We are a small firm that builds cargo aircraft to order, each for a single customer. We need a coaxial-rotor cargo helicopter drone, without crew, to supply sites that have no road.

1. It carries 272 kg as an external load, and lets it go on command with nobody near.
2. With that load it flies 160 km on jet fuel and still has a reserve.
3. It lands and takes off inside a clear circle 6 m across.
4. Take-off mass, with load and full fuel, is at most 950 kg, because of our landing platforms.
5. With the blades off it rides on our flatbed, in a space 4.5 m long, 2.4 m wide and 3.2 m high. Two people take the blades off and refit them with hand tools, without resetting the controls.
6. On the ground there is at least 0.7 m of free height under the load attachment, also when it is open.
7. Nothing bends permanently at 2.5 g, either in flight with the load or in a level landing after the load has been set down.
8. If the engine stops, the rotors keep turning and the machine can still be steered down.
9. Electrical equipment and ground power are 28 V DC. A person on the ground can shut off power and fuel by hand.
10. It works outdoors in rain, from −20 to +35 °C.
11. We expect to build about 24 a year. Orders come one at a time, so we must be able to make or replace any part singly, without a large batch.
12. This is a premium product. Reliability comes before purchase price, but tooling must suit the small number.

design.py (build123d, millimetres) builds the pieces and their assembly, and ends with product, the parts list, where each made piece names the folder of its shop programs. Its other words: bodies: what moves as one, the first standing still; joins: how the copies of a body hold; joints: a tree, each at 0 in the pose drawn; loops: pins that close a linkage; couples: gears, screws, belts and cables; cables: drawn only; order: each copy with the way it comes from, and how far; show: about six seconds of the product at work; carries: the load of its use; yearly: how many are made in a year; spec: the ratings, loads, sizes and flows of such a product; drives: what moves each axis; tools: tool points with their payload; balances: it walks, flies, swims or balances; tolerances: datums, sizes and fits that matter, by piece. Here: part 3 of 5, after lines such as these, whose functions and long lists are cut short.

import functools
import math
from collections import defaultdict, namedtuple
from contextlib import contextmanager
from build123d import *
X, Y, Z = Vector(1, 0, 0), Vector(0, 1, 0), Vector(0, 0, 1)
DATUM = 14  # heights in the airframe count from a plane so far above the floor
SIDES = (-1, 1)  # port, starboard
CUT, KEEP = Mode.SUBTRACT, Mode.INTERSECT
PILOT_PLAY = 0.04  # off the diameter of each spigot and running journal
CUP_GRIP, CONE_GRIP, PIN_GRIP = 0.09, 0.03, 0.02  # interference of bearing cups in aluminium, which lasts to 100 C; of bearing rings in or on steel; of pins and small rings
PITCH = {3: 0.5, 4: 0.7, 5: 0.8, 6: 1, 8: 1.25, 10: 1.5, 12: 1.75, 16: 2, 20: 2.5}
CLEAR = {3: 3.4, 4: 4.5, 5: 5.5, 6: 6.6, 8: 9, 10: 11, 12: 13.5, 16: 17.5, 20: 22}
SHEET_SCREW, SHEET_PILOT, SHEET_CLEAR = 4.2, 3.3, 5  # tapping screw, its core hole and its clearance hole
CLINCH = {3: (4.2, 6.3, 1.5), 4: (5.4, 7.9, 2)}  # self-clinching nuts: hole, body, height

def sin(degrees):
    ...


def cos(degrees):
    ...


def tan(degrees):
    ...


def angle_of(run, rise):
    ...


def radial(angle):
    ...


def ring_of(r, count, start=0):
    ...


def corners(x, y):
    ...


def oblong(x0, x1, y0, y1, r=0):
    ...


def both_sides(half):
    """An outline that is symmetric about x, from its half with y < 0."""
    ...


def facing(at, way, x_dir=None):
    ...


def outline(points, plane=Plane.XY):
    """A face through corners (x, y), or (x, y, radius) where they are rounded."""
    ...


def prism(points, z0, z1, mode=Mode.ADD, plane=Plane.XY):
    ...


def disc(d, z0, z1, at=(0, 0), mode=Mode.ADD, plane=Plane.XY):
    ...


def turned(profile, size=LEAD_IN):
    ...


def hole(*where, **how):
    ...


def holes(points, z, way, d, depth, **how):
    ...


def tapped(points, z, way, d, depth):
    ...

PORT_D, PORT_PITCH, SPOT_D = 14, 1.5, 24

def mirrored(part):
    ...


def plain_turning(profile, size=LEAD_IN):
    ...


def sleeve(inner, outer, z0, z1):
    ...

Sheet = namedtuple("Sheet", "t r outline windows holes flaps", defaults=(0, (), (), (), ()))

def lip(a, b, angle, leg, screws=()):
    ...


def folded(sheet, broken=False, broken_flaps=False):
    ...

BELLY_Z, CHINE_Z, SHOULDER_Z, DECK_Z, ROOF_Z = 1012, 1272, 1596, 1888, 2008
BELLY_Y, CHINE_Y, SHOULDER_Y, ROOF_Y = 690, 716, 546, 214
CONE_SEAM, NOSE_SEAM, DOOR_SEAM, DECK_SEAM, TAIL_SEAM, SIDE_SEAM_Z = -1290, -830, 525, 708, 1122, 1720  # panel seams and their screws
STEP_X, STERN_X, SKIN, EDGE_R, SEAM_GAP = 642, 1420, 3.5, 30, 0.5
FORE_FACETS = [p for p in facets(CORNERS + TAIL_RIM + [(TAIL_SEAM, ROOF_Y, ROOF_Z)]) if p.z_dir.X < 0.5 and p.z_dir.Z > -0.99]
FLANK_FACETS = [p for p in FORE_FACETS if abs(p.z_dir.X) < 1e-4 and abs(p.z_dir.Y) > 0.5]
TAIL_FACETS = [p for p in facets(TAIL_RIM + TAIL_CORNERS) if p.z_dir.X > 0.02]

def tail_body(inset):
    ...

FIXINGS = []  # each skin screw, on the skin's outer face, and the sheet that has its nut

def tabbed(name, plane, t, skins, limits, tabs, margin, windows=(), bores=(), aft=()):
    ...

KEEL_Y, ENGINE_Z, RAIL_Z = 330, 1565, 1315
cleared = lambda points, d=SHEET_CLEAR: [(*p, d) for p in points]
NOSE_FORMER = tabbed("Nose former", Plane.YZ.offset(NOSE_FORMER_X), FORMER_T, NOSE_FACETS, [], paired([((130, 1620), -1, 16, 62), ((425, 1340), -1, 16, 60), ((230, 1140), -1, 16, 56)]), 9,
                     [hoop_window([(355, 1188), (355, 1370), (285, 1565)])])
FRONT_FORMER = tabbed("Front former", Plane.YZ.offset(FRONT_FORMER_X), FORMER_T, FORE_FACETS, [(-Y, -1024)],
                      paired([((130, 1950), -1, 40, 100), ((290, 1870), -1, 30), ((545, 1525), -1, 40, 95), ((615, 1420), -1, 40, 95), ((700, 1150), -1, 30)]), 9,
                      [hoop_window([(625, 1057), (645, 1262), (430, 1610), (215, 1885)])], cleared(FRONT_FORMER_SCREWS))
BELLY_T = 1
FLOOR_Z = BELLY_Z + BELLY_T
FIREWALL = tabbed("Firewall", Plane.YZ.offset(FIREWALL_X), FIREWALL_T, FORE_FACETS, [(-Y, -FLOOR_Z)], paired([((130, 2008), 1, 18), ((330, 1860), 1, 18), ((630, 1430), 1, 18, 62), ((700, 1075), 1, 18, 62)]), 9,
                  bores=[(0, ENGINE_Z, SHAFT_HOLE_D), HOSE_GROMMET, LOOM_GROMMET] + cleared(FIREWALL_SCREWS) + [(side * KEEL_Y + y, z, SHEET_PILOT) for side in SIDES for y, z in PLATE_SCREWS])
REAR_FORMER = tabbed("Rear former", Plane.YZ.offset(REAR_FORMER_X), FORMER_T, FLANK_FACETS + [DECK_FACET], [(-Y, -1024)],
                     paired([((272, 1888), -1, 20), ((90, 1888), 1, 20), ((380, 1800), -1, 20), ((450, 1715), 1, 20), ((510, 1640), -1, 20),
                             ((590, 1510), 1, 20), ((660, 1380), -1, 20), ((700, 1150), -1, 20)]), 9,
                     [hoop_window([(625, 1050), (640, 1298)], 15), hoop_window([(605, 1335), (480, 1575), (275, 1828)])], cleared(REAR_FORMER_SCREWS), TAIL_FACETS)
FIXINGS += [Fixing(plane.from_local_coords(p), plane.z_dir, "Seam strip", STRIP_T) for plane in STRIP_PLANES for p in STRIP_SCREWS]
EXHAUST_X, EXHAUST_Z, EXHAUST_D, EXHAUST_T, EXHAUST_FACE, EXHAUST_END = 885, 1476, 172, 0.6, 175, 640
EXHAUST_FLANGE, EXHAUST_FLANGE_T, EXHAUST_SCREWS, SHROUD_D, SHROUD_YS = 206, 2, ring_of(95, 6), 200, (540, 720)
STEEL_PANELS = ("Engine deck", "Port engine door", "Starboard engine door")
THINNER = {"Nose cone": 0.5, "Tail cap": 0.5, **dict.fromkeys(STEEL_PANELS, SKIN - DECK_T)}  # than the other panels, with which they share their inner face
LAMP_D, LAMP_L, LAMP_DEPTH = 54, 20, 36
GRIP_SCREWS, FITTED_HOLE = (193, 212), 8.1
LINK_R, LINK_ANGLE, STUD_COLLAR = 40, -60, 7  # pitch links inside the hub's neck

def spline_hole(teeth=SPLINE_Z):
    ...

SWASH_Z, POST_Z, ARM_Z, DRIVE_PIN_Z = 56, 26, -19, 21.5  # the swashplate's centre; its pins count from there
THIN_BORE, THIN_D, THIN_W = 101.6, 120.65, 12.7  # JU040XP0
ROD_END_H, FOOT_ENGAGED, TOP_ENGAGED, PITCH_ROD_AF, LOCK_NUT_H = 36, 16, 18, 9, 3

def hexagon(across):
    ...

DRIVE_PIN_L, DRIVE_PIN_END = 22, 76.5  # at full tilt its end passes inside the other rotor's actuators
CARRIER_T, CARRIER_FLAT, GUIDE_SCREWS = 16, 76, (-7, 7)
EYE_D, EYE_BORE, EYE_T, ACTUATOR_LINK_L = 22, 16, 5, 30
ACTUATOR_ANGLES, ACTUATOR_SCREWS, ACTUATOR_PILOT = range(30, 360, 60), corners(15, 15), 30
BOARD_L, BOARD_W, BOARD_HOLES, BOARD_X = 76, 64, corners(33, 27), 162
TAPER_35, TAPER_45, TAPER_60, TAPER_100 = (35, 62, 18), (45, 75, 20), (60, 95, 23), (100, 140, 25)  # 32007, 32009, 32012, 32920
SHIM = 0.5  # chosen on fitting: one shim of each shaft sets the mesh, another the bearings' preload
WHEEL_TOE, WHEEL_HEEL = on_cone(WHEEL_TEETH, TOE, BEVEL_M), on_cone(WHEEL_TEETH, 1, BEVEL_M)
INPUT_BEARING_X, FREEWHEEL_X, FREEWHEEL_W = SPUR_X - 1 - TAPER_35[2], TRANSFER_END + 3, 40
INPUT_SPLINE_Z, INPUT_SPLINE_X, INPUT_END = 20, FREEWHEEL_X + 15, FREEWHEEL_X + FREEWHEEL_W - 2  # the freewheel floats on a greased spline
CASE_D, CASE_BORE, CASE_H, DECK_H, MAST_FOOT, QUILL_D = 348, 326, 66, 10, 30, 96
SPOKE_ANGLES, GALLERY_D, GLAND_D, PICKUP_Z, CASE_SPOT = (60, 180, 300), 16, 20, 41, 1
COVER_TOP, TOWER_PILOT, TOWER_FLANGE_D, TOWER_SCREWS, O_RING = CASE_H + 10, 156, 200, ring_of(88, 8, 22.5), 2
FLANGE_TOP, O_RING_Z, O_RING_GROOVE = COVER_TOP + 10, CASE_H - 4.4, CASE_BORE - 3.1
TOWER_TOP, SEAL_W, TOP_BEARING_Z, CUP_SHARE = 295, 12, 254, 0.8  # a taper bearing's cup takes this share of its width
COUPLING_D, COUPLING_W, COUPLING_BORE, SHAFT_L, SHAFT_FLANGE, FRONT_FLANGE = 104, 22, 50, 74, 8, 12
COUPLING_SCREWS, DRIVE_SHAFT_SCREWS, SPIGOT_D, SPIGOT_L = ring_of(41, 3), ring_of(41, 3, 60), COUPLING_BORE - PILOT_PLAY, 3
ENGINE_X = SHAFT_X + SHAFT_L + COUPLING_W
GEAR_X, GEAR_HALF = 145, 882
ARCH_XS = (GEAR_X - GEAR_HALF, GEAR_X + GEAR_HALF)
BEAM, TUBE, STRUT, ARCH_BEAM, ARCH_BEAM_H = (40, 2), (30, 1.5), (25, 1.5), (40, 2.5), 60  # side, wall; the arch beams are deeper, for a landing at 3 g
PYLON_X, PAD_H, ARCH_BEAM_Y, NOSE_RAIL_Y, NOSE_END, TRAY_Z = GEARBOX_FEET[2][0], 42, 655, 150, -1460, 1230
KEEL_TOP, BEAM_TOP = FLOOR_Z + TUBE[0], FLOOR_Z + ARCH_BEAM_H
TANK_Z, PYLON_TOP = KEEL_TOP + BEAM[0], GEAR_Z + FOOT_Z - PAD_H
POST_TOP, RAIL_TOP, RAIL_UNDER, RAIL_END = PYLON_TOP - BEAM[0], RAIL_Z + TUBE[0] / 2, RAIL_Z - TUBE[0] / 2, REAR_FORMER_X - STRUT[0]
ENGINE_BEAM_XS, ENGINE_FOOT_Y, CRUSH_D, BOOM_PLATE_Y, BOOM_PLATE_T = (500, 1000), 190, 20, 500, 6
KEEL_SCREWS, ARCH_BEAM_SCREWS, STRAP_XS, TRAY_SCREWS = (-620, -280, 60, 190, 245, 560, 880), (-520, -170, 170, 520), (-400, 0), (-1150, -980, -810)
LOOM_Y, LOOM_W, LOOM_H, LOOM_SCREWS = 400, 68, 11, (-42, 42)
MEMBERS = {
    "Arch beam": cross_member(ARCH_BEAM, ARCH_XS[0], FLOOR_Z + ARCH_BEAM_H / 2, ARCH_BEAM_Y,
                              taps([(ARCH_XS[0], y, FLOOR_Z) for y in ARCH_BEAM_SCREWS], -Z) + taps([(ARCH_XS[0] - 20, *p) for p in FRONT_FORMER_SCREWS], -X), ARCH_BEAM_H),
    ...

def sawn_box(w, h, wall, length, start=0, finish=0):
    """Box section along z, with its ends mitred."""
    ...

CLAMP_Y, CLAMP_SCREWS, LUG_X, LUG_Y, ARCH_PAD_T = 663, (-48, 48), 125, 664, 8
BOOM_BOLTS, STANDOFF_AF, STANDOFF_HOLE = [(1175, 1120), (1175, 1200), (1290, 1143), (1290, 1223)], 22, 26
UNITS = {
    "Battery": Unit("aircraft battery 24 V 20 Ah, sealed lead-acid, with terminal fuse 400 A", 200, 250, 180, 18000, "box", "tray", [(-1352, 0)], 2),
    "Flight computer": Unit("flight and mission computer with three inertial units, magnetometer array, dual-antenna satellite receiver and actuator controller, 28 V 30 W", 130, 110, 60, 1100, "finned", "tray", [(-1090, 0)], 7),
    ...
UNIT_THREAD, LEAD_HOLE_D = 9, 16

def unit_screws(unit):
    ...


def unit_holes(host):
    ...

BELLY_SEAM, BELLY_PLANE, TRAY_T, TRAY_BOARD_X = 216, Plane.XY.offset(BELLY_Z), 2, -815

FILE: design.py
VENT_AT, HOOK_LEAD_AT, DRAIN_AT, DRAIN_HOLE_D = (-670, -560), (-110, 0), (64, 235), 40
INTAKE_X, INTAKE_Y, INTAKE_D, INTAKE_SCREWS = 692, -445, 150, ring_of(86, 4, 45)  # the engine breathes through the belly, by a duct of its own
BELLY_SCREWS, BELLY_BOLTS = [(x, side * KEEL_Y) for x in KEEL_SCREWS for side in SIDES], [(x, y) for x in ARCH_XS for y in ARCH_BEAM_SCREWS]
LUG_SPOTS = [(x + way * LUG_X, side * LUG_Y) for x, way in zip(ARCH_XS, (1, -1)) for side in SIDES]
BELLY_HOLES = cleared(BELLY_SCREWS + BELLY_BOLTS) + cleared(LUG_SPOTS + [(x + u, side * CLAMP_Y) for x in ARCH_XS for u in CLAMP_SCREWS for side in SIDES], CLEAR[10]) + unit_holes(("floor", "under"))
BELLY_HOLES += cleared([VENT_AT, HOOK_LEAD_AT], LEAD_HOLE_D) + [(*DRAIN_AT, DRAIN_HOLE_D), (INTAKE_X, INTAKE_Y, INTAKE_D)] + [(INTAKE_X + x, INTAKE_Y + y, CLEAR[5]) for x, y in INTAKE_SCREWS]
FORE_BELLY = tabbed("Fore belly", BELLY_PLANE, BELLY_T, [p for p in FORE_FACETS if p.z_dir.Z < -0.09], [(X, BELLY_SEAM - SEAM_GAP)],
                    [((-190, side * BELLY_Y), 1, 760, [(s, 14) for s in (-340, 0, 340)]) for side in SIDES] + [((NOSE_SEAM, 0), 1, 1000, [(s, 34) for s in (-440, -150, 150, 440)])], 1.5,
                    [oblong(-80, 80, -52, 52, 15)], [p for p in BELLY_HOLES if p[0] < BELLY_SEAM])
AFT_BELLY = tabbed("Aft belly", BELLY_PLANE, BELLY_T, [p for p in FLANK_FACETS + TAIL_FACETS if p.z_dir.Z < 0.01], [(-X, -BELLY_SEAM)] + [(radial(side * 35), 1470) for side in SIDES],
                   [((x, side * y), 1, width, [(s, 14) for s in screws]) for x, y, width, screws in ((345, BELLY_Y, 230, (-70, 70)), (680, BELLY_Y, 330, (-120, 120)), (1270, 628, 230, (-80, 80))) for side in SIDES]
                   + [((STERN_X, 0), 1, 1040, [(s, 14) for s in (-460, -150, 150, 460)])], 1.5,
                   [oblong(x, x + 34, y, y + 230, 12) for x in range(560, 960, 58) for y in (-260, 30)], [p for p in BELLY_HOLES if p[0] > BELLY_SEAM])  # the slots air and drain the engine bay
TRAY_HOLES = [(x, side * NOSE_RAIL_Y) for x in TRAY_SCREWS for side in SIDES]
TRAY = Sheet(TRAY_T, outline=both_sides([(NOSE_END, -166, 10), (-1200, -166, 20), (-1165, -280, 20), (-770, -280, 10)]),
             holes=cleared(TRAY_HOLES) + unit_holes(("tray",)) + [(TRAY_BOARD_X + x, y, CLINCH[3][0]) for x, y in BOARD_HOLES])


def make_fore_belly():
    return folded(FORE_BELLY, broken=True)


def make_aft_belly():
    return folded(AFT_BELLY, broken=True)


def make_avionics_tray():
    return folded(TRAY)


BOARD_T, SPACER_H, BOARD_COVER_H = 1.6, 6, 6.4


def make_board_cover():
    """Keeps rain off the board in the mast fairing; each lead has a hole of its own, filled with silicone round it."""
    with BuildPart() as cover:
        prism(oblong(-BOARD_L / 2, BOARD_L / 2, -BOARD_W / 2, BOARD_W / 2), 0, BOARD_COVER_H)
        for room in (oblong(-36, 36, -22, 22), oblong(-28, 28, -30, 30)):
            prism(room, -1, BOARD_COVER_H - 2, CUT)
        for at in BOARD_HOLES:
            disc(CLEAR[3], 0, BOARD_COVER_H, at, CUT)
        for d, at in [(3.7, at) for at in OUTLETS] + [(3, (INLET_X, 3.6)), (3, (INLET_X, -3.6)), (2.6, CAN_SOCKET)]:
            disc(d, 0, BOARD_COVER_H, at, CUT)
    return cover.part


def make_junction_board():
    with BuildPart() as board:
        prism(oblong(-BOARD_L / 2, BOARD_L / 2, -BOARD_W / 2, BOARD_W / 2), 0, BOARD_T)
        holes(BOARD_HOLES, BOARD_T, Z, 3.2, BOARD_T)
    return board.part


TANK_X, TANK_L, TANK_W, TANK_H, TANK_R, TANK_WALL = -296, 852, 606, 338, 35, 3.5
# Each port has a spin-welded boss. Two feeds lie in opposite corners, each with its own pump, so that one is covered at any tilt
TANK_PORTS = {"aft feed": ((360, -235, 0), -Z), "front feed": ((-324, 235, 0), -Z), "drain": ((DRAIN_AT[0] - TANK_X, DRAIN_AT[1], 0), -Z), "refuel": ((TANK_L / 2, -150, 60), X),
              "vent": ((-250, 0, TANK_H), Z), "gauge": ((0, -60, TANK_H), Z)}
TANK_HOLE_D, TANK_BOSS_H = 22, 10


def tank_form(inset):
    box = Solid.make_box(TANK_L - 2 * inset, TANK_W - 2 * inset, TANK_H - 2 * inset, Plane((inset - TANK_L / 2, inset - TANK_W / 2, inset)))
    return box.fillet(TANK_R - inset, box.edges())


def make_fuel_cell():
    with BuildPart() as tank:
        add(tank_form(0))
        add(tank_form(TANK_WALL), mode=CUT)
        for at, way in TANK_PORTS.values():
            hole(at, way, TANK_HOLE_D, TANK_WALL + 0.5)
    return tank.part


STRAP_W, STRAP_T, STRAP_FOOT_R, STRAP_END = 30, 0.8, 2, KEEL_Y + 14
STRAP_H, STRAP_BEND = TANK_Z + TANK_H - KEEL_TOP, 86.8  # the legs splay, so that each pulls close beside its screw's head
STRAP_SHOULDER = TANK_W / 2 - TANK_R + TANK_R * tan(STRAP_BEND / 2)
STRAP_HEEL = STRAP_SHOULDER + STRAP_H / tan(STRAP_BEND)


def make_tank_strap():
    mitre = STRAP_T * tan(STRAP_BEND / 2)
    inner = [(STRAP_END, 0), (STRAP_HEEL, 0, STRAP_FOOT_R + STRAP_T), (STRAP_SHOULDER, STRAP_H, TANK_R)]
    outer = [(STRAP_SHOULDER + mitre, STRAP_H + STRAP_T, TANK_R + STRAP_T), (STRAP_HEEL + mitre, STRAP_T, STRAP_FOOT_R), (STRAP_END, STRAP_T)]
    other = lambda points: [(-p[0], *p[1:]) for p in reversed(points)]
    with BuildPart() as strap:
        prism(inner + other(inner) + other(outer) + outer, -STRAP_W / 2, STRAP_W / 2, plane=Plane.YZ)
        holes([(0, side * KEEL_Y) for side in SIDES], STRAP_T, Z, SHEET_CLEAR, STRAP_T)
    return strap.part


# ---------------------------------------------------------------- Landing gear
# Arches, hoop and skids are bent in T4 and TIG-welded with 4043; each of the three weldments is then aged to T6, 8 h at 175 C, and painted
SKID_D, SKID_WALL, ARCH_Y, SKID_KNEE, SKID_TIP, SKID_ANGLE, SKID_R = 70, 2.5, 764, 1060, 386, 29, 150
LEG_D, LEG_WALL, ARCH_Z, SPLAY, ARCH_R, FOOT_H = 60, 3, 976, 15.5, 120, 80
RUNG_D, RUNG_WALL, RUNG_ZS, RUNG_START, HOOP_D, HOOP_WALL, HOOP_Z, HOOP_X, HOOP_R = 35, 1.5, (224, 451, 691), 34, 40, 1.5, 847, 926, 100
leg_y = lambda z: ARCH_Y + (ARCH_Z - z) * tan(SPLAY)
SKID_Z = SKID_D / 2 - DATUM
SKID_Y = leg_y(SKID_Z)
ARCH_PATH = [(side * y, z) for side, row in ((-1, 1), (1, -1)) for y, z in [(SKID_Y - FOOT_H * sin(SPLAY), SKID_Z + FOOT_H * cos(SPLAY)), (ARCH_Y, ARCH_Z)][::row]]

SKID_PATH = [(side * x, z) for side, row in ((-1, 1), (1, -1)) for x, z in [(SKID_KNEE + SKID_TIP * cos(SKID_ANGLE), SKID_TIP * sin(SKID_ANGLE)), (SKID_KNEE, 0)][::row]]
HOOP_Y = 758.9  # its corners touch the legs
HOOP_PATH = [(0, -HOOP_Y), (HOOP_X, -HOOP_Y), (HOOP_X, HOOP_Y), (0, HOOP_Y)]


def bent_tube(points, radius, d, wall):
    with BuildPart() as tube:
        with BuildLine() as path:
            FilletPolyline(*points, radius=radius)
        with BuildSketch(Plane(points[0], z_dir=Vector(points[1]) - Vector(points[0]))):
            Circle(d / 2)
            Circle(d / 2 - wall, mode=CUT)
        sweep(path=path.wire())
    return tube.part


def make_skid():
    return bent_tube(SKID_PATH, SKID_R, SKID_D, SKID_WALL)


FOOT_SCREW = 25  # above the end of the leg


def make_leg_arch():
    with BuildPart() as arch:
        add(bent_tube(ARCH_PATH, ARCH_R, LEG_D, LEG_WALL))
        for side, foot in zip(SIDES, ARCH_PATH[::3]):
            up, inward = Vector(-side * sin(SPLAY), cos(SPLAY)), Vector(-side * cos(SPLAY), -sin(SPLAY))
            hole(Vector(foot) + up * FOOT_SCREW + inward * LEG_D / 2, inward, CLEAR[8], LEG_WALL + 1)
    return arch.part


def make_hoop_half():
    return bent_tube(HOOP_PATH, HOOP_R, HOOP_D, HOOP_WALL)


FOOT_SADDLE = [(36, 21), (LEG_D, 21), (LEG_D, FOOT_H), (LEG_D - 2 * LEG_WALL - 0.3, FOOT_H), (LEG_D - 2 * LEG_WALL - 0.3, FOOT_H + 50), (36, FOOT_H + 50)]


def make_foot_saddle():
    """Its origin lies on the skid's axis, which is x."""
    with BuildPart() as saddle:
        turned(FOOT_SADDLE)
        disc(SKID_D, -LEG_D, LEG_D, mode=CUT, plane=Plane.YZ)
        hole((0, LEG_D / 2 - LEG_WALL, FOOT_H + FOOT_SCREW), Y, 8, 10, "tap")
    return saddle.part


GUSSET_H, GUSSET_T, CAP_SPIGOT = 72, 4, SKID_D - 2 * SKID_WALL - 0.2
GUSSET_LEAN = angle_of(GUSSET_H, SKID_D / 2) - math.degrees(math.asin(LEG_D / 2 / math.hypot(GUSSET_H, SKID_D / 2)))  # it lies on skid and saddle
GUSSET = Sheet(GUSSET_T, outline=[(-130, -14, 2), (130, -14, 2), (21, GUSSET_H), (-21, GUSSET_H)])
SKID_CAP = [(10, 0), (56, 0), (56, -14), (CAP_SPIGOT, -14), (CAP_SPIGOT, 0), (SKID_D, 0), (SKID_D, 4), (10, 4)]


def make_gusset():
    return folded(GUSSET)


def make_skid_cap():
    return plain_turning(SKID_CAP, 1)


RUNG_L, RUNG_COLLAR_D, RUNG_COLLAR_H, RUNG_BLOCK = 2 * (GEAR_HALF - RUNG_START), 80, 52, 74


def make_rung():
    with BuildPart() as rung:
        disc(RUNG_D, 0, RUNG_L)
        disc(RUNG_D - 2 * RUNG_WALL, 0, RUNG_L, mode=CUT)
    return rung.part


def make_rung_collar():
    with BuildPart() as collar:
        with BuildSketch(Plane.XY.offset(-RUNG_COLLAR_H / 2)) as plan:
            Circle(RUNG_COLLAR_D / 2)
            add(outline(oblong(0, RUNG_BLOCK, -23, 23, 3)))
            fillet([v for v in plan.vertices() if 0 < v.X < RUNG_COLLAR_D / 2 - 1], 6.5)
            Circle(LEG_D / 2 + 0.15, mode=CUT)
        extrude(amount=RUNG_COLLAR_H)
        hole((RUNG_BLOCK, 0, 0), X, RUNG_D + 0.1, RUNG_BLOCK - RUNG_START, "bore", False, RUNG_D + 1)
        hole((0, RUNG_COLLAR_D / 2, 0), Y, 8, 11, "tap")  # set screw
    return collar.part


CLAMP_L, CLAMP_W, LINER_T = 126, 50, 3
CLAMP_H = BELLY_Z - ARCH_Z


def make_arch_clamp():
    """One half; the tube lies along z."""
    with BuildPart() as clamp:
        prism([(-CLAMP_L / 2, 0.2), (CLAMP_L / 2, 0.2), (CLAMP_L / 2, CLAMP_H, 3), (-CLAMP_L / 2, CLAMP_H, 3)], -CLAMP_W / 2, CLAMP_W / 2)
        disc(LEG_D + 2 * LINER_T - 0.6, -CLAMP_W, CLAMP_W, mode=CUT)
        for x in CLAMP_SCREWS:
            hole((x, CLAMP_H, 0), Y, CLEAR[10], CLAMP_H)
    return clamp.part


LUG_H, LUG_W, LUG_PIN_Z = 48, 40, -34


def make_tie_down_lug():
    """A clevis whose pin lies along z."""
    with BuildPart() as lug:
        prism([(-22, 0), (-22, -16, 4), (-12, -LUG_H, 9), (12, -LUG_H, 9), (22, -16, 4), (22, 0)], -LUG_W / 2, LUG_W / 2)
        prism(oblong(-8, 8, -LUG_H - 10, -20, 6), -30, 30, CUT, Plane.ZY)
        hole((0, LUG_PIN_Z, LUG_W / 2), Z, 10 - PIN_GRIP, LUG_W, "ream")
        hole((0, 0, 0), Y, 10, 22, "tap")
    return lug.part


# ---------------------------------------------------------------- Tail
BOOM_Y, BOOM_T, BOOM_H, BOOM_WALL, BOOM_X, BOOM_Z, ROOT_SLOPE, BOOM_SLOPE, KINK_X = 765, 22, 135, 1.9, 1141, 1154, 11, 22.5, 1325
FIN_X, FIN_END, FIN_TOP, FIN_BOTTOM, FIN_RISE, FIN_WALL = 1993, 2332, 1682, 1234, 56, 2
STAB_X, STAB_END, STAB_Z, STAB_T, STAB_SKIN, STAB_R, STAB_BOLTS = 2012, 2322, 1560, 22, 0.8, 4, (2135, 2285)
KINK = Vector(KINK_X, BOOM_Z + (KINK_X - BOOM_X) * tan(ROOT_SLOPE))
BOOM_WAY, BOOM_UP = radial(BOOM_SLOPE), radial(BOOM_SLOPE + 90)
BOOM_START, TONGUE_L, GLUE_LINE = KINK + BOOM_WAY * 20, 55, 0.2
BOOM_L = (FIN_X - BOOM_START.X) / cos(BOOM_SLOPE)
BOOM_EDGE_R = 0.3  # the sawn ends are brushed round
FIN_SPAR, FIN_SPAR_WALL, FIN_SPAR_IN, FIN_SPAR_OUT, FIN_SLEEVE_D = 18, 1.5, 100, 110, 12
FIN_SPAR_OFFSET = BOOM_H / 2 - BOOM_WALL - FIN_SPAR / 2 - 0.1


def on_boom(along, up, *r):
    p = BOOM_START + BOOM_WAY * along + BOOM_UP * up
    return (p.X, p.Y, *r)


def make_port_boom_root():
    half, front, tongue = BOOM_H / 2, BOOM_H / 2 / cos(ROOT_SLOPE), BOOM_H / 2 - BOOM_WALL - GLUE_LINE
    bend = radial(90 + (ROOT_SLOPE + BOOM_SLOPE) / 2) * (half / cos((BOOM_SLOPE - ROOT_SLOPE) / 2))
    necked = [(-1, 2 - tongue), (8, 2 - tongue, 10), (14, -tongue), (TONGUE_L, -tongue, 5)]  # the tube clears the corner at the shoulder
    with BuildPart() as root:
        prism([(BOOM_X, BOOM_Z - front, 5), tuple(KINK - bend)[:2], on_boom(0, -half), on_boom(0, half), (*tuple(KINK + bend)[:2], 20), (BOOM_X, BOOM_Z + front, 5)], BOOM_Y, BOOM_Y + BOOM_T, plane=Plane.XZ)
        prism([on_boom(*p) for p in both_sides(necked)], BOOM_Y + BOOM_WALL + GLUE_LINE, BOOM_Y + BOOM_T - BOOM_WALL - GLUE_LINE, plane=Plane.XZ)
        prism([(1196, 1106, 10), (1269, 1120, 10), (1269, 1238, 10), (1196, 1224, 10)], BOOM_Y, BOOM_Y + BOOM_T - 3, CUT, Plane.XZ)
        for x, z in BOOM_BOLTS:
            hole((x, -BOOM_Y - BOOM_T, z), -Y, CLEAR[10], BOOM_T, sink=22.4)
    return root.part


def make_starboard_boom_root():
    return mirrored(make_port_boom_root())


def make_tail_boom():
    with BuildPart() as boom:
        sawn_box(BOOM_H, BOOM_T, BOOM_WALL, BOOM_L, 0, BOOM_SLOPE)
        fillet([edge for end in boom.faces() if end.inner_wires() for edge in end.edges()], BOOM_EDGE_R)
    return boom.part


STANDOFF_L = BOOM_Y - BOOM_PLATE_Y


def make_boom_standoff():
    with BuildPart() as standoff:
        prism(hexagon(STANDOFF_AF), 0, STANDOFF_L)
        tapped([(0, 0)], 0, -Z, 10, 28)
        tapped([(0, 0)], STANDOFF_L, Z, 10, 25)
    return standoff.part


def make_port_boom_mount():
    x0, x1, z0, z1, rise, wall = TAIL_SEAM + 2, KINK_X + 2, 1052, 1238, 39, 2.5
    face = lambda inset, r: [(x0 + inset, z0 + inset, r), (x1 - inset, z0 + rise + inset, r), (x1 - inset, z1 + rise - inset, r), (x0 + inset, z1 - inset, r)]
    with BuildPart() as mount:
        prism(face(0, 8), 540, BOOM_Y, plane=Plane.XZ)
        fillet(mount.faces().sort_by(Axis.Y)[0].edges(), 4)
        prism(face(wall, 5.5), 540, BOOM_Y - wall, CUT, Plane.XZ)
        add(tail_body(THINNER["Tail cap"] - 0.1), mode=CUT)
        for at in BOOM_BOLTS:
            disc(STANDOFF_HOLE, BOOM_Y - wall, BOOM_Y, at, CUT, Plane.XZ)
    return mount.part


def make_starboard_boom_mount():
    return mirrored(make_port_boom_mount())


def make_fin():
    """Drawn in x and height, about its middle plane."""
    face = lambda i: [(FIN_X + i, FIN_BOTTOM + i, 30 - i), (FIN_END - i, FIN_BOTTOM + FIN_RISE + i, 30 - i), (FIN_END - i, FIN_TOP - i, 30 - i), (FIN_X + i, FIN_TOP - i, 30 - i)]
    socket = lambda side, half, more: [on_boom(BOOM_L + u, side * FIN_SPAR_OFFSET + v) for u, v in ((-60, -half), (FIN_SPAR_OUT + more, -half), (FIN_SPAR_OUT + more, half), (-60, half))]
    with BuildPart() as fin:
        prism(face(0), -BOOM_T / 2, BOOM_T / 2)
        chamfer(fin.faces().filter_by(Plane.XY).edges(), 2)
        with BuildPart(mode=CUT):
            prism(face(3), FIN_WALL - BOOM_T / 2, BOOM_T / 2 - FIN_WALL)
            for side in SIDES:
                prism(socket(side, FIN_SPAR / 2 + 3, 3), -BOOM_T, BOOM_T, CUT)
            for x in STAB_BOLTS:
                disc(24, -BOOM_T, BOOM_T, (x, STAB_Z), CUT)
            for x in (2160, 2245):
                prism(oblong(x, x + 2, 1325, 1645), -BOOM_T, BOOM_T, CUT)
        for side in SIDES:
            prism(socket(side, FIN_SPAR / 2 + 0.15, 0.5), -FIN_SPAR / 2 - 0.15, FIN_SPAR / 2 + 0.15, CUT)
        prism([on_boom(BOOM_L + u, v) for u, v in ((-30, -35), (30, -35), (30, 35), (-30, 35))], -7, 7, CUT)  # lets the powder out
        disc(8, -FIN_BOTTOM - 30, -FIN_BOTTOM + 5, (FIN_X + 45, 0), CUT, Plane.XZ)  # drain
        holes([(x, STAB_Z) for x in STAB_BOLTS], BOOM_T / 2, Z, FIN_SLEEVE_D + 0.3, BOOM_T)
    return fin.part


def make_fin_spar():
    with BuildPart() as spar:
        sawn_box(FIN_SPAR, FIN_SPAR, FIN_SPAR_WALL, FIN_SPAR_IN + FIN_SPAR_OUT)
    return spar.part


STAB_FLAT, STAB_MID, RIB_W = (STAB_END - STAB_X) / 2 - STAB_R - STAB_SKIN, (STAB_X + STAB_END) / 2, 16
STAB_SPAR_L, STAB_SPAR_WALL = 2 * (BOOM_Y - RIB_W), 1.2
STABILIZER_SKIN = Sheet(STAB_SKIN, STAB_R, oblong(-STAB_FLAT, STAB_FLAT, -BOOM_Y, BOOM_Y),
                        flaps=[lip((side * STAB_FLAT, -side * BOOM_Y), (side * STAB_FLAT, side * BOOM_Y), 90, STAB_T / 2 - STAB_R) for side in SIDES])


def make_stabilizer_skin():
    return folded(STABILIZER_SKIN, broken=True)


def make_stabilizer_spar():
    with BuildPart() as spar:
        sawn_box(STAB_T, STAB_T, STAB_SPAR_WALL, STAB_SPAR_L)
    return spar.part


def make_stabilizer_rib():
    with BuildPart() as rib:
        prism(oblong(-STAB_FLAT, STAB_FLAT, -STAB_T / 2, STAB_T / 2), 0, RIB_W)
        holes([(x - STAB_MID, 0) for x in STAB_BOLTS], RIB_W, Z, 6, RIB_W, kind="tap")
    return rib.part


# ---------------------------------------------------------------- Standard parts and bought units
SCREW_NAMES = {"ISO4762": "Cap screw", "ISO7380": "Button screw", "ISO10642": "Countersunk screw", "ISO4017": "Hexagon bolt", "ISO4026": "Set screw", "TAPPING": "Tapping screw"}
CAP_HEADS, BUTTON_HEADS = {3: 5.5, 4: 7, 5: 8.5, 6: 10, 8: 13, 10: 16, 12: 18, 20: 30}, {4: 7.6, 5: 9.5, 6: 10.5, 8: 14}
KEYS, SPANNERS = {3: 2.5, 4: 3, 5: 4, 6: 5, 8: 6, 10: 8, 12: 10, 20: 17}, {6: 10, 10: 16, 12: 18, 16: 24}


def thread(d, start, finish, male=False, pitch=None):
    return {"male": male, "d": d, "pitch": pitch or PITCH[d], "from": list(start), "to": list(finish)}


def make_screw(size):
    standard, sizes = size.split()
    d, length = (float(v) for v in sizes.strip("M").split("x"))
    dome = lambda across, h: [(d, 0), (across, 0), (across, 0.15 * h), (0.9 * across, 0.4 * h), (0.7 * across, 0.75 * h), (0.42 * across, h), (0, h)]
    head = {"ISO4762": lambda: [(d, 0), (CAP_HEADS[d], 0), (CAP_HEADS[d], d), (0, d)], "ISO7380": lambda: dome(BUTTON_HEADS[d], 0.55 * d), "TAPPING": lambda: dome(8, 3.5),
            "ISO10642": lambda: [(d, -0.62 * d), (2.24 * d, 0), (0, 0)]}.get(standard, lambda: [(d, 0), (0, 0)])()
    tip = [(0.2 * d, -length), (d, 0.8 * d - length)] if standard == "TAPPING" else [(d, -length)]
    with BuildPart() as screw:
        turned([(0, -length)] + tip + head, 0.08 * d)
        if standard == "ISO4017":
            prism(hexagon(SPANNERS[d]), 0, 0.63 * d)
        else:
            prism(hexagon(KEYS[d] if standard == "ISO4762" else 0.5 * d), head[-1][1] - 0.35 * d, head[-1][1], CUT)
    return screw.part


def make_nut(d, h):
    with BuildPart() as nut:
        prism(hexagon(SPANNERS[d]), 0, h)
        disc(d, 0, h, mode=CUT)
    return nut.part


def make_dowel(d, length):
    return plain_turning(sleeve(0, d, 0, length), 0.1 * d)


def make_ring(bore, d, h):
    return plain_turning(sleeve(bore, d, 0, h), 0.2)


def make_shim(bore):
    return plain_turning(sleeve(bore + 0.2, SHIMS[bore] - 0.2, 0, SHIM))


def make_clinch_nut(d):
    shank, across, h = CLINCH[d]
    return plain_turning([(d, -0.9), (shank, -0.9), (shank, 0), (across, 0), (across, h), (d, h)], 0.1)


def make_taper_ring(size, cup):
    """The cone's back lies on z = 0, the cup's back at the full width."""
    bore, d, w = size
    large, small, front = bore + 0.76 * (d - bore), bore + 0.36 * (d - bore), (1 - CUP_SHARE) * w
    return plain_turning([(large + 0.04, front), (d, front), (d, w), (small + 0.04, w)] if cup else [(bore, 0), (large, 0), (large, front), (small, w - 0.02), (small - 2, w), (bore, w)], 0.6)


def make_needle_cup(bore, d, w, wall):
    return plain_turning([(bore + 1, 0), (d, 0), (d, w), (bore + 1, w), (bore + 1, w - wall), (d - 2 * wall, w - wall), (d - 2 * wall, wall), (bore + 1, wall)], 0.3)


def make_needles(bore, d, w, wall):
    return plain_turning(sleeve(bore + 0.02, d - 2 * wall - 0.04, wall + 0.05, w - wall - 0.05), 0.2)


def make_four_point_ring(outer):
    middle = (THIN_BORE + THIN_D) / 2
    race = lambda way: [(middle + way * 0.9, 0), (middle + way * 0.9, 1.2), (middle + 3 + way * 0.04, THIN_W / 2), (middle + way * 0.9, THIN_W - 1.2), (middle + way * 0.9, THIN_W)]
    return plain_turning([(THIN_D, 0), (THIN_D, THIN_W)] + race(1)[::-1] if outer else [(THIN_BORE, THIN_W), (THIN_BORE, 0)] + race(-1), 0.3)


def make_ball(bore, d, w):
    with BuildPart() as ball:
        Sphere(d / 2)
        disc(d + 2, -w / 2, w / 2, mode=KEEP)
        disc(bore, -w, w, mode=CUT)
    return ball.part


def make_socket(ball, d, w):
    with BuildPart() as socket:
        turned(sleeve(0, d, -w / 2, w / 2), 0.3)
        Sphere(ball / 2 + 0.02, mode=CUT)
    return socket.part


ROD_BALL, STUD_END, LINK_BALL, LINK_BALL_W, LINK_PIN = 12.7, STUD_COLLAR + 8, 13, 8, 8


def make_rod_end():
    with BuildPart() as eye:
        disc(20, -3.4, 3.4, plane=Plane.YZ)
        disc(6, -ROD_END_H, 0)
        Sphere(ROD_BALL / 2 + 0.02, mode=CUT)
    return eye.part


def make_ball_stud():
    with BuildPart() as stud:
        Sphere(ROD_BALL / 2)
        disc(20, -4.5, 4.5, mode=KEEP, plane=Plane.YZ)
        add(Solid.make_cone(3.5, 5, STUD_COLLAR - 4.5, Plane.YZ.offset(4.5)))
        disc(6, STUD_COLLAR, STUD_END, plane=Plane.YZ)
        prism(hexagon(4), -4.5, -1, CUT, Plane.YZ)
    return stud.part


def make_seal(shaft, d, w):
    """The air side lies on z = 0."""
    return plain_turning([(shaft + 3, 0), (d, 0), (d, w), (d - 4, w), (d - 4, 0.3 * w), (shaft + 5, 0.3 * w), (shaft + 5, 0.9 * w), (shaft + 3, 0.9 * w), (shaft, 0.7 * w), (shaft + 3, 0.3 * w)], 0.4)


def make_small_seal(shaft, d, w):
    return plain_turning([(shaft + 1.5, 0), (d, 0), (d, w), (d - 2, w), (d - 2, 0.3 * w), (shaft + 2.5, 0.3 * w), (shaft + 2, 0.9 * w), (shaft, 0.7 * w), (shaft + 1.5, 0.3 * w)], 0.2)


def make_o_ring():
    with BuildPart() as ring:
        Torus((O_RING_GROOVE + O_RING) / 2, O_RING / 2)
    return ring.part


def make_grommet(d, bore):
    """For sheet of 1 mm."""
    return plain_turning([(bore, -3), (d - 1, -3), (d + 1.6, 0), (d, 0), (d, 1), (d + 4, 1), (d + 4, 3), (bore, 3)], 0.5)


def make_loom_clamp():
    half = [(LOOM_SCREWS[1] + 6, 0), (LOOM_SCREWS[1] + 6, 1), (LOOM_W / 2 + 1, 1, 1), (LOOM_W / 2 + 1, LOOM_H + 1, 2)]
    inner = [(LOOM_W / 2, LOOM_H, 1), (LOOM_W / 2, 0, 2)]
    other = lambda points: [(-p[0], *p[1:]) for p in reversed(points)]
    with BuildPart() as clamp:
        prism(half + other(half) + other(inner) + inner, -7, 7, plane=Plane.YZ)
        for y in LOOM_SCREWS:
            disc(SHEET_CLEAR, 0, 1, (0, y), CUT)
    return clamp.part


def make_clamp_liner():
    with BuildPart() as liner:
        turned(sleeve(LEG_D, LEG_D + 2 * LINER_T, -CLAMP_W / 2, CLAMP_W / 2), 0.5)
        split(bisect_by=Plane.ZX.offset(0.2))
    return liner.part


FITTING_REACH, FITTING_L, BANJO_H, BANJO_TAIL, SENDER_L = 11, 26, 11, 30, 340
PICKUP_REACH = CASE_D / 2 - CASE_SPOT - WHEEL_HEEL[0] / 2  # leaves 0.8 to the ends of the teeth


def make_fitting(bore=0, probe=None):
    """probe: the diameter and reach of what stands out beyond the thread."""
    with BuildPart() as fitting:
        turned(sleeve(0, PORT_D, -FITTING_REACH, FITTING_L))
        prism(hexagon(19), 0, 6)
        if probe:
            disc(probe[0], -probe[1], 0)
        if bore:
            disc(bore, -FITTING_REACH, FITTING_L, mode=CUT)
    return fitting.part


def make_banjo():
    with BuildPart() as banjo:
        turned([(0, -FITTING_REACH), (PORT_D, -FITTING_REACH), (PORT_D, 0), (24, 0), (24, 2 * BANJO_H), (0, 2 * BANJO_H)])
        prism(hexagon(19), 2 * BANJO_H, 2 * BANJO_H + 6)
        disc(12, 0, BANJO_TAIL, (0, BANJO_H), plane=Plane.YZ)
        disc(8, -FITTING_REACH, BANJO_H + 4, mode=CUT)
        disc(7, 0, BANJO_TAIL, (0, BANJO_H), CUT, Plane.YZ)
    return banjo.part


def make_gland():
    with BuildPart() as gland:
        turned(sleeve(0, GLAND_D, -8, 22))
        prism(hexagon(24), 0, 5)
        disc(11, -8, 22, mode=CUT)
    return gland.part


TANK_BOSS = [(PORT_D, -TANK_WALL), (TANK_HOLE_D, -TANK_WALL), (TANK_HOLE_D, 0), (42, 0), (42, 4), (30, 4), (30, TANK_BOSS_H), (PORT_D, TANK_BOSS_H)]


ACTUATOR_D, ACTUATOR_END, ACTUATOR_FLANGE, ROD_D, STROKE = 36, -100, -CARRIER_T / 2 - 8, 26, 18
CLEVIS_Z = SWASH_Z + ARM_Z - ACTUATOR_LINK_L


def make_actuator_case():
    with BuildPart() as case:
        turned([(0, ACTUATOR_END), (ACTUATOR_D, ACTUATOR_END), (ACTUATOR_D, -CARRIER_T / 2), (ACTUATOR_PILOT - PILOT_PLAY, -CARRIER_T / 2), (ACTUATOR_PILOT - PILOT_PLAY, 2), (0, 2)])
        prism(oblong(-19, 19, -19, 19, 3), ACTUATOR_FLANGE, -CARRIER_T / 2)
        disc(ROD_D + 0.06, -40 - 2 * STROKE, 2, mode=CUT)
        for at in ACTUATOR_SCREWS:
            disc(4, ACTUATOR_FLANGE, -CARRIER_T / 2, at, CUT)
    return case.part


def make_actuator_rod():
    with BuildPart() as rod:
        turned(sleeve(0, ROD_D, -40 - STROKE, CLEVIS_Z + 8))
        prism(oblong(-LINK_BALL_W / 2, LINK_BALL_W / 2, -ROD_D, ROD_D), CLEVIS_Z - EYE_D / 2 - 2, CLEVIS_Z + 8, CUT)
        disc(LINK_PIN, -ROD_D, ROD_D, (0, CLEVIS_Z), CUT, Plane.YZ)
    return rod.part


FREEWHEEL_HUB_D, COUPLING_SEAT, FREEWHEEL_SEAT = 45, COUPLING_W - 9, 9


def make_freewheel():
    with BuildPart() as freewheel:
        turned([(FREEWHEEL_HUB_D + 0.06, 0), (100, 0), (100, FREEWHEEL_W), (SPIGOT_D, FREEWHEEL_W), (SPIGOT_D, FREEWHEEL_W + SPIGOT_L), (FREEWHEEL_HUB_D + 0.06, FREEWHEEL_W + SPIGOT_L)])
        for at in DRIVE_SHAFT_SCREWS:
            disc(FITTED_HOLE, 0, FREEWHEEL_W, at, CUT)
            disc(14, 0, FREEWHEEL_SEAT, at, CUT)
    return freewheel.part


def make_freewheel_hub():
    with BuildPart() as hub:
        turned(sleeve(0, FREEWHEEL_HUB_D, 3, FREEWHEEL_W))
        prism(spline_hole(INPUT_SPLINE_Z), 0, FREEWHEEL_W, CUT)
    return hub.part


def make_coupling():
    with BuildPart() as coupling:
        turned([(COUPLING_BORE, 0), (COUPLING_D, 0), (COUPLING_D, 8), (98, 8), (98, 14), (COUPLING_D, 14), (COUPLING_D, COUPLING_W), (COUPLING_BORE, COUPLING_W)])
        for at, other in zip(COUPLING_SCREWS, DRIVE_SHAFT_SCREWS):
            disc(FITTED_HOLE, 0, COUPLING_W, at, CUT)
            disc(14, COUPLING_SEAT, COUPLING_W, at, CUT)
            disc(8, 0, COUPLING_W, other, CUT)
    return coupling.part


# The engine is drawn along z from its output flange, with y up and x to starboard
ENGINE_FLANGE, INTAKE_AT, INTAKE_FACE, FILTER_SCREWS = 14, INTAKE_X - ENGINE_X, -190, corners(62, 62)
ENGINE_SHIM, ENGINE_FOOT_T, ENGINE_NOSE, ENGINE_L = 1, 14, 28, 770  # the shims are peeled until the drive line runs true
ENGINE_FEET, ENGINE_BASE = [(side * ENGINE_FOOT_Y, x - ENGINE_X) for x in ENGINE_BEAM_XS for side in SIDES], RAIL_TOP + BEAM[0] + ENGINE_SHIM - ENGINE_Z
HOT_END, BLANKET_T, BLANKET_SCREWS = [(320, 565), (320, 600), (280, 720), (160, ENGINE_L), (0, ENGINE_L)], 12, ring_of(55, 3)
ENGINE = [(40.1, ENGINE_FLANGE + 1), (90, ENGINE_FLANGE + 1), (90, ENGINE_NOSE), (290, ENGINE_NOSE), (310, 45), (310, 150), (360, 165), (360, 305), (250, 330), (250, 390), (320, 410), *HOT_END[1:], (0, 70), (50.1, 70), (50.1, 59.9), (40.1, 59.9)]
EXHAUST_PORT = Plane((EXHAUST_FACE, EXHAUST_Z - ENGINE_Z, EXHAUST_X - ENGINE_X), x_dir=Z, z_dir=X)


def make_engine():
    with BuildPart() as engine:
        turned(ENGINE, 2)
        for x, z in ENGINE_FEET:
            foot = [(x / abs(x) * u, ENGINE_BASE + v) for u, v in ((205, 0), (205, ENGINE_FOOT_T), (170, ENGINE_FOOT_T), (115, 120), (65, 120), (130, 0))]
            prism(foot, z - 15, z + 15)
            disc(CLEAR[10], ENGINE_BASE, ENGINE_BASE + ENGINE_FOOT_T, (z, x), CUT, Plane.ZX)
        prism(oblong(INTAKE_FACE, -120, -75, 75), INTAKE_AT - 75, INTAKE_AT + 75)
        disc(120, INTAKE_FACE, INTAKE_FACE + 40, (0, INTAKE_AT), CUT, Plane.YZ)
        for y, z in FILTER_SCREWS:
            disc(6, INTAKE_FACE, INTAKE_FACE + 14, (y, INTAKE_AT + z), CUT, Plane.YZ)
        disc(EXHAUST_D, -EXHAUST_FACE, 0, plane=EXHAUST_PORT)
        disc(EXHAUST_FLANGE, -10, 0, plane=EXHAUST_PORT)
        disc(EXHAUST_D - 4, -40, 0, mode=CUT, plane=EXHAUST_PORT)
        for at in EXHAUST_SCREWS:
            disc(6, -10, 0, at, CUT, EXHAUST_PORT)
        for at in BLANKET_SCREWS:
            disc(6, ENGINE_L - 12, ENGINE_L, at, CUT)
        disc(120, 60, 290, (205, 40))  # starter-generator
        prism(oblong(100, 215, -110, -40, 8), 60, 150)  # fuel control and its computer
    return engine.part


def make_engine_output():
    with BuildPart() as output:
        turned([(0, -SPIGOT_L), (SPIGOT_D, -SPIGOT_L), (SPIGOT_D, 0), (100, 0), (100, ENGINE_FLANGE), (40, ENGINE_FLANGE), (40, 60), (50, 60), (50, 69.9), (0, 69.9)])
        for at in COUPLING_SCREWS:
            disc(8, 0, ENGINE_FLANGE, at, CUT)
    return output.part


def make_heat_blanket():
    with BuildPart() as blanket:
        turned([(d + 2 * BLANKET_T * (d > 0), z + BLANKET_T * (z > 600)) for d, z in HOT_END] + [(d + (d > 0), z) for d, z in reversed(HOT_END)], 2)
        for at in BLANKET_SCREWS:
            disc(CLEAR[6], ENGINE_L, ENGINE_L + BLANKET_T, at, CUT)
    return blanket.part


FILTER_FLANGE, FILTER_L, FILTER_SPIGOT, DUCT_WALL, DUCT_FLANGE = 5, 150, 25, 2, 10


def make_air_filter():
    with BuildPart() as air_filter:
        prism(oblong(-75, 75, -75, 75, 8), 0, FILTER_FLANGE)
        turned([(0, 0), (140, 0), (140, 20), (156, 28), (156, FILTER_L - FILTER_SPIGOT), (INTAKE_D, FILTER_L - FILTER_SPIGOT), (INTAKE_D, FILTER_L), (0, FILTER_L)], 1)
        disc(INTAKE_D - 6, FILTER_L - 40, FILTER_L, mode=CUT)
        for at in FILTER_SCREWS:
            disc(CLEAR[6], 0, FILTER_FLANGE, at, CUT)
    return air_filter.part


def make_intake_duct():
    """Stands on z = 0, and turns toward +y."""
    reach = INTAKE_FACE - FILTER_L + FILTER_SPIGOT - INTAKE_Y
    with BuildPart() as duct:
        add(bent_tube([(0, 0, 0), (0, 0, ENGINE_Z - FLOOR_Z), (0, reach, ENGINE_Z - FLOOR_Z)], reach - FILTER_SPIGOT, INTAKE_D + 2 * DUCT_WALL, DUCT_WALL))
        turned(sleeve(INTAKE_D, 188, 0, DUCT_FLANGE))
        for at in INTAKE_SCREWS:
            disc(5, 0, DUCT_FLANGE, at, CUT)
    return duct.part


# The cargo hook is drawn in x and height, about its bolt
HOOK_W, HOOK_PIVOT, HOOK_BEAM_W, HOOK_OPENS = 39.6, (44, -116), 18, 70


def make_hook_case():
    with BuildPart() as case:
        prism([(-24, 20, 12), (24, 20, 12), (64, -36, 8), (64, -136, 16), (24, -136, 16), (24, -72, 8), (-42, -72, 8), (-48, -104, 3), (-66, -104, 3), (-66, -36, 8)], -HOOK_W / 2, HOOK_W / 2)
        prism(oblong(0, 70, -140, -96), -HOOK_BEAM_W / 2 - 0.1, HOOK_BEAM_W / 2 + 0.1, CUT)
        disc(12.2, -HOOK_W, HOOK_W, mode=CUT)
        disc(14.06, -HOOK_W, HOOK_W, HOOK_PIVOT, CUT)
    return case.part


def make_hook_beam():
    with BuildPart() as beam:
        prism([(-66, -104.2, 2), (-66, -122, 8), (-20, -138, 30), (58, -130, 13), (58, -102, 13), (20, -102, 10), (-14, -116, 22), (-46, -104.2, 6)], -HOOK_BEAM_W / 2, HOOK_BEAM_W / 2)
        disc(14, -HOOK_W / 2, HOOK_W / 2, HOOK_PIVOT)
    return beam.part


LAMP_STUD = 14


def make_lamp():
    return plain_turning([(0, -LAMP_STUD), (16, -LAMP_STUD), (16, 0), (LAMP_D, 0), (LAMP_D, LAMP_L), (22, LAMP_L), (18, LAMP_L + 6), (0, LAMP_L + 8)], 1)


# ---------------------------------------------------------------- The pieces: material and finish of what is made, and what is bought
GREY, GREY_PLASTIC = "#d8d8d6 paint", "#d8d8d6 plastic"
MADE = [
    ("ASA", GREY_PLASTIC, ["Nose cone", "Nose panel", "Top cowl", "Port side panel", "Starboard side panel", "Tail cap"]),
    ("PA12", GREY, ["Port fairing", "Starboard fairing", "Port boom mount", "Starboard boom mount", "Fin", "Lamp boss", "Board cover"]),
    ("phenolic laminate", GREY, ["Upper blade top", "Upper blade bottom", "Lower blade top", "Lower blade bottom"]),
    ("aluminium 7075-T6", GREY, ["Grip", "Hub", "Hub lid", "Port boom root", "Starboard boom root", "Tie-down lug"]),
    ("aluminium 7075-T6", "anodised aluminium", ["Still ring", "Turning ring", "Actuator carrier", "Shaft washer", "Gear case", "Gear cover", "Thrust housing", "Sump", "Transfer case", "Transfer cover", "Boom standoff"]),
    ("aluminium 6061-T6", GREY, ["Roof collar", "Slinger ring", "Skid", "Leg arch", "Hoop half", "Foot saddle", "Gusset", "Skid cap", "Rung", "Rung collar", "Arch clamp", "Tail boom", "Stabilizer rib"]),
    ("aluminium 6061-T6", "aluminium", ["Fin spar", "Stabilizer spar", "Avionics tray", "Guard ring"]),
    ("aluminium 5052-H32", GREY, ["Mast cap", "Fore belly", "Aft belly", "Stabilizer skin"]),
    ("aluminium 5052-H32", "aluminium", ["Nose former", "Front former", "Rear former", "Seam strip"]),
    ("stainless steel 304", GREY, [*STEEL_PANELS, "Exhaust hood"]),
    ("stainless steel 304", "stainless steel", ["Exhaust duct", "Exhaust flange", "Exhaust shroud", "Pitch rod", "Loom guard", "Inner retainer", "Outer retainer", "Drive fork", "Slotted guide", "Actuator link",
                                                "Blade bush", "Nose weight", "Tank strap"]),
    ("phosphor bronze", "bronze", ["Guide roller", "Radius ring"]),
    ("titanium grade 2", "titanium", ["Firewall", "Firewall plate"]),
    ("alloy steel 42CrMo4", GREY, ["Spindle", "Drive neck", "Outer shaft"]),
    ("alloy steel 42CrMo4", "blackened steel", ["Pitch horn", "Mast tower", "Wheel carrier", "Drive shaft", "End washer"]),
    ("alloy steel 42CrMo4", "bright steel", ["Inner shaft"]),
    ("hardened shaft steel", "ground steel", ["Fixed mast"]),
    ("case-hardening steel 16MnCr5", "ground steel", ["Bevel wheel", "Bevel pinion", "Spur wheel", "Input pinion"]),
    ("structural steel S355", "dark grey paint", [*MEMBERS, "Gearbox pad", "Arch pad", "Hook lug", "Boom plate", "Crush tube"]),
    ("HDPE", "black plastic", ["Fuel cell"]),
    ("FR4", "green", ["Junction board"]),
]
PIECES = {name: {"folder": name.lower().replace(" ", "_").replace("-", "_"), "material": material, "finish": finish} for material, finish, names in MADE for name in names}
PIECES["Tank strap"]["flexible"] = True


def buy(what, grams, material="steel", finish="bright steel", threads=()):
    """grams: the mass of each piece of the unit, by its name; threads: by the name of the piece that has them."""
    for name, mass in grams.items():
        PIECES[name] = {"bought": what, "material": material, "finish": finish, "grams": mass, **({"threads": threads[name]} if name in threads else {})}


TAPERS = {"32007": (TAPER_35, 220), "32009": (TAPER_45, 340), "32012": (TAPER_60, 590), "32920": (TAPER_100, 1150)}
for code, (size, mass) in TAPERS.items():
    buy("taper roller bearing {}, {} x {} x {}".format(code, *size), {f"Cup {code}": mass // 3, f"Cone {code}": mass - mass // 3}, "bearing steel 100Cr6", "ground steel")
buy("full-complement needle roller bearing YT2616, 26 x 34 x 16", {"Grip bearing ring": 16, "Grip bearing needles": 23}, "bearing steel 100Cr6")
buy("needle roller bearing HK6020, 60 x 68 x 20", {"Steady bearing cup": 42, "Steady bearing needles": 39}, "bearing steel 100Cr6")
buy("cylindrical roller thrust cage K81107 with housing washer GS81107, 35 x 52 x 8.5", {"Thrust bearing seat": 28, "Thrust bearing cage": 22}, "bearing steel 100Cr6")
buy("thin-section four-point ball bearing JU040XP0, sealed, 101.6 x 120.65 x 12.7", {"Swash bearing outer ring": 125, "Swash bearing inner ring": 125}, "bearing steel 100Cr6")
buy("spherical plain bearing with PTFE-lined sliding bore, 60 x 86 x 30", {"Swash socket": 150, "Swash ball": 340})
buy("spherical plain bearing GE8C, 8 x 16 x 8", {"Link bearing ring": 4, "Link bearing ball": 4})
for eye, stud, hand in (("Rod end", "Ball stud", "right"), ("Left rod end", "Horn stud", "left")):
    buy(f"rod end M6, male, {hand}-hand thread, with ball stud M6", {eye: 16, stud: 9},
        threads={eye: [thread(6, (0, 0, -14), (0, 0, -ROD_END_H), True)], stud: [thread(6, (STUD_COLLAR, 0, 0), (STUD_END, 0, 0), True)]})

buy("electric roller-screw actuator 28 V 215 W with brushless motor, brake, driver and two position sensors, IP65, 2.3 kN, 75 mm/s, stroke 36", {"Actuator": 520, "Actuator rod": 160}, finish="black paint",
    threads={"Actuator": [thread(4, (*p, -CARRIER_T / 2), (*p, ACTUATOR_FLANGE)) for p in ACTUATOR_SCREWS]})
buy("gas turbine motor (turboshaft) 220 kW at 6040 rpm, guaranteed at 35 C and limited to 220 kW, with reduction gearbox, fuel control and starter-generator 28 V 150 A", {"Engine": 90000, "Engine output": 2000}, "nickel alloy", "stainless steel",
    {"Engine": [thread(6, (INTAKE_FACE, y, INTAKE_AT + z), (INTAKE_FACE + 14, y, INTAKE_AT + z)) for y, z in FILTER_SCREWS] + [thread(6, (*p, ENGINE_L), (*p, ENGINE_L - 12)) for p in BLANKET_SCREWS]
     + [thread(6, *(EXHAUST_PORT.from_local_coords((*p, z)) for z in (0, -10))) for p in EXHAUST_SCREWS],
     "Engine output": [thread(8, (*p, 0), (*p, ENGINE_FLANGE)) for p in COUPLING_SCREWS]})
buy("inlet barrier air filter with flange and spigot 150", {"Air filter": 1300}, "aluminium", "aluminium")
buy("air duct 150 of silicone glass cloth, with flange and band clip", {"Intake duct": 700}, "aluminium", "black rubber", {"Intake duct": [thread(5, (*p, 0), (*p, DUCT_FLANGE)) for p in INTAKE_SCREWS]})
buy("insulation blanket for the turbine's hot end, silica in stainless foil, with eyelets", {"Heat blanket": 800}, "stainless steel 304", "stainless steel")
buy("fireproof seal strip 32 x 2, silicone on glass cloth", {"Firewall seal": 260}, "silicone", "black rubber")
buy("fireproof silicone foam ring 110 x 140 x 7", {"Engine seal": 15}, "foam", "black rubber")
buy("laminated shim 11 x 30 x 1, stainless", {"Engine shim": 5}, "stainless steel 304", "stainless steel")
buy("sprag freewheel with its own bearings, splined hub 1.5 x 20, 600 N m", {"Freewheel": 1800, "Freewheel hub": 250})
buy("flexible disc coupling 104, 500 N m", {"Disc coupling": 750}, threads={"Disc coupling": [thread(8, (*p, COUPLING_W), (*p, 0)) for p in DRIVE_SHAFT_SCREWS]})
buy("cargo hook 680 kg with load cell and release servo motor, 28 V 60 W", {"Cargo hook": 1500, "Hook beam bar": 400}, finish=GREY)
buy("rotary shaft seal 110 x 140 x 12, type A, FKM", {"Mast seal": 110}, "rubber", "black rubber")
buy("rotary shaft seal 35 x 52 x 7, type A, FKM", {"Input seal": 18}, "rubber", "black rubber")
buy("rotary shaft seal 60 x 70 x 7, type A, NBR", {"Hub seal": 10}, "rubber", "black rubber")
buy("sealing ring for needle bearings G26x34x4, NBR", {"Grip seal": 2}, "rubber", "black rubber")
buy("silicone grommet for a 32 mm hole, 32 x 20", {"Grommet": 4}, "silicone", "black rubber")
buy("silicone grommet for a 16 mm hole, 16 x 8", {"Hose grommet": 1}, "silicone", "black rubber")
buy("rubber grommet for a 16 mm hole, 16 x 12, NBR", {"Belly grommet": 1}, "rubber", "black rubber")
buy("loom clamp, stainless with a silicone foam cushion, for a flat bundle of 68 x 11", {"Loom clamp": 14}, "stainless steel 304", "stainless steel")
buy("half liner for a 60 mm tube clamp, EPDM, 3 x 50", {"Clamp liner": 18}, "rubber", "black rubber")
buy("spacer ring 8 x 11 x 2", {"Link spacer": 0.7})
SHIMS = {50: 62, 60: 75, 100: 120}
for bore, d in SHIMS.items():
    buy(f"shim ring DIN988 {bore} x {d} x {SHIM}", {f"Shim {bore}": round(math.pi / 4 * (d * d - bore * bore) * SHIM * 0.00785)})
buy("aluminium round spacer M3 x 6, plain, outside 6", {"Board spacer": 0.3}, "aluminium", "aluminium")
buy("aluminium round spacer M6 x 22, plain, outside 12", {"Fin sleeve": 4.8}, "aluminium", GREY)
buy("spin-weld boss M14 x 1.5, HDPE", {"Tank boss": 9}, "HDPE", "black plastic", {"Tank boss": [thread(PORT_D, (0, 0, TANK_BOSS_H), (0, 0, -TANK_WALL), pitch=PORT_PITCH)]})
buy("cable gland M20 x 1.5 with O-ring and an FKM insert for three wires", {"Loom gland": 35}, "brass", "nickel", {"Loom gland": [thread(GLAND_D, (0, 0, 0), (0, 0, -8), True, PORT_PITCH)]})
buy("LED position lamp 28 V 5 W, 54 mm, stud M16 x 1.5", {"Position lamp": 110}, "PC", GREY_PLASTIC, {"Position lamp": [thread(16, (0, 0, 0), (0, 0, -LAMP_STUD), True, 1.5)]})
for name, (what, grams) in {"Speed pickup": ("magnetic speed pickup", 50), "Oil jet": ("oil jet 1.5 with hose tail", 45), "Chip detector": ("magnetic chip detector", 50), "Hose fitting": ("hose fitting", 35),
                            "Breather": ("breather with filter", 40), "Banjo": ("banjo with bolt and hose tail", 80), "Drain valve": ("push-to-drain fuel valve", 40),
                            "Level sender": ("capacitive fuel level sender with low-level contact, 340 long", 150)}.items():
    buy(f"{what}, M14 x 1.5 with captive FKM seal to ISO 9974", {name: grams}, threads={name: [thread(PORT_D, (0, 0, 0), (0, 0, -FITTING_REACH), True, PORT_PITCH)]})
for name, unit in UNITS.items():
    buy(unit.bought, {name: unit.grams}, "aluminium", GREY if unit.host == "under" else "black paint", {name: [thread(5, (*p, 0), (*p, UNIT_THREAD + 2)) for p in unit_screws(unit)]})
for name in ("Grommet", "Hose grommet", "Belly grommet"):
    PIECES[name]["flexible"] = True
PIECES.update({name: {"bought": what} for name, what in {"O-ring": "ORING 323x2", "Guide pin": "ISO2338 6x40", "Drive pin": f"ISO2338 6x{DRIVE_PIN_L}", "Dowel": "ISO2338 6x20", "Drive dowel": "ISO2338 8x20", "Clevis pin": "ISO2338 8x24", "Lug pin": "ISO2338 10x40",
                                                         "Lock nut": "ISO4035 M6", "Hook nut": "ISO7040 M12", "Clamp nut": "ISO7040 M10", "Lamp nut": "ISO4035 M16x1.5", "Clinch nut M3": "CLINCH M3", "Clinch nut M4": "CLINCH M4"}.items()})

# ---------------------------------------------------------------- Where each copy lies, in the order of assembly
PLACES, BODIES, JOINS, JOINTS, LOOPS, STEPS = defaultdict(list), defaultdict(list), [], [], [], [[]]
AIRFRAME, HERE, OVER = "airframe", Location(), Rot(180, 0, 0)


def listed(vector):
    return [round(v, 4) + 0 for v in Vector(vector)]


def spot(point):
    return listed(Vector(point) + Z * DATUM)


def way_of(place, way):
    return (place * Pos(Vector(way))).position - place.position


def copy_at(name, place, body=AIRFRAME):
    PLACES[name].append(Pos(0, 0, DATUM) * place)
    BODIES[body].append(f"{name}-{len(PLACES[name])}")
    return BODIES[body][-1]


def step(copies, way, travel, frame=HERE):
    """The copies come from that way; or, if way is a list of moves, along that path."""
    how = {"path": [listed(way_of(frame, move)) for move in way]} if isinstance(way, list) else {"from": listed(way_of(frame, way).normalized()), "travel": travel}
    STEPS[-1].append({"put": list(copies), **how})


def fit(name, place, way=Z, travel=60, body=AIRFRAME, frame=None, **joins):
    """One copy, which comes from a way given in its own coordinates, or in those of frame; joins: press, weld or glue, and the copies that take it."""
    made = copy_at(name, place, body)
    step([made], way, travel, frame or place)
    JOINS.extend([made, other, kind] for kind, others in joins.items() for other in others)
    return made


def fit_unit(names, bodies, place, way=Z, travel=60, seats=(None, None), shift=HERE):
    """The two parts of a bought unit, each pressed into its seat if it has one."""
    made = [copy_at(names[0], place, bodies[0]), copy_at(names[1], place * shift, bodies[1])]
    step(made, way, travel, place)
    JOINS.extend([part, seat, "press"] for part, seat in zip(made, seats) if seat)
    return made


def screws(size, places, body=AIRFRAME, singly=False, lock="thread lock"):
    standard, sizes = size.split()
    name, turns = f"{SCREW_NAMES[standard]} {sizes}" + f", {lock}" * (standard != "TAPPING"), defaultdict(list)
    PIECES[name] = {"bought": size}
    for k, place in enumerate(places):
        turns[tuple(listed(way_of(place, Z))), singly and k].append(copy_at(name, place, body))
    for (way, _), copies in turns.items():
        step(copies, way, float(sizes.split("x")[1]) + 1)


def drive_dowels(frame, points, z, way, sunk, seat, body):
    """Pressed so deep into the face at z, whose outward normal is way."""
    made = [copy_at("Drive dowel", frame * facing(Vector(*p, z) - way * sunk, way), body) for p in points]
    step(made, way, sunk + 1, frame)
    JOINS.extend([dowel, seat, "press"] for dowel in made)


def clinch(d, places, sheet):
    turns = defaultdict(list)
    for place in places:
        turns[tuple(listed(way_of(place, Z)))].append(copy_at(f"Clinch nut M{d}", place))
    for way, nuts in turns.items():
        step(nuts, way, 3)
        JOINS.extend([nut, sheet, "press"] for nut in nuts)


def with_nuts(name, place, where=lambda x, y, z: True):
    """A sheet, with the nuts of the skin screws in its tabs."""
    sheet = fit(name, place)
    clinch(4, [facing(f.at - f.way * (SKIN + f.t), -f.way) for f in FIXINGS if f.sheet == name and where(*f.at)], sheet)
    return sheet


def heads(frame, points, z, way=Z):
    return [frame * facing((*p, z), way) for p in points]


@contextmanager
def group(name, way, travel, frame=HERE):
    STEPS.append([])
    yield
    steps = STEPS.pop()
    STEPS[-1].append({"group": name, "steps": steps})
    step(["@" + name], way, travel, frame)


def joint(name, kind, on, frame, axis=Z, **more):
    JOINTS.append({"name": name, "type": kind, "on": on, "moves": name, "at": spot(frame.position), "axis": listed(way_of(frame, axis)), **more})
    return name
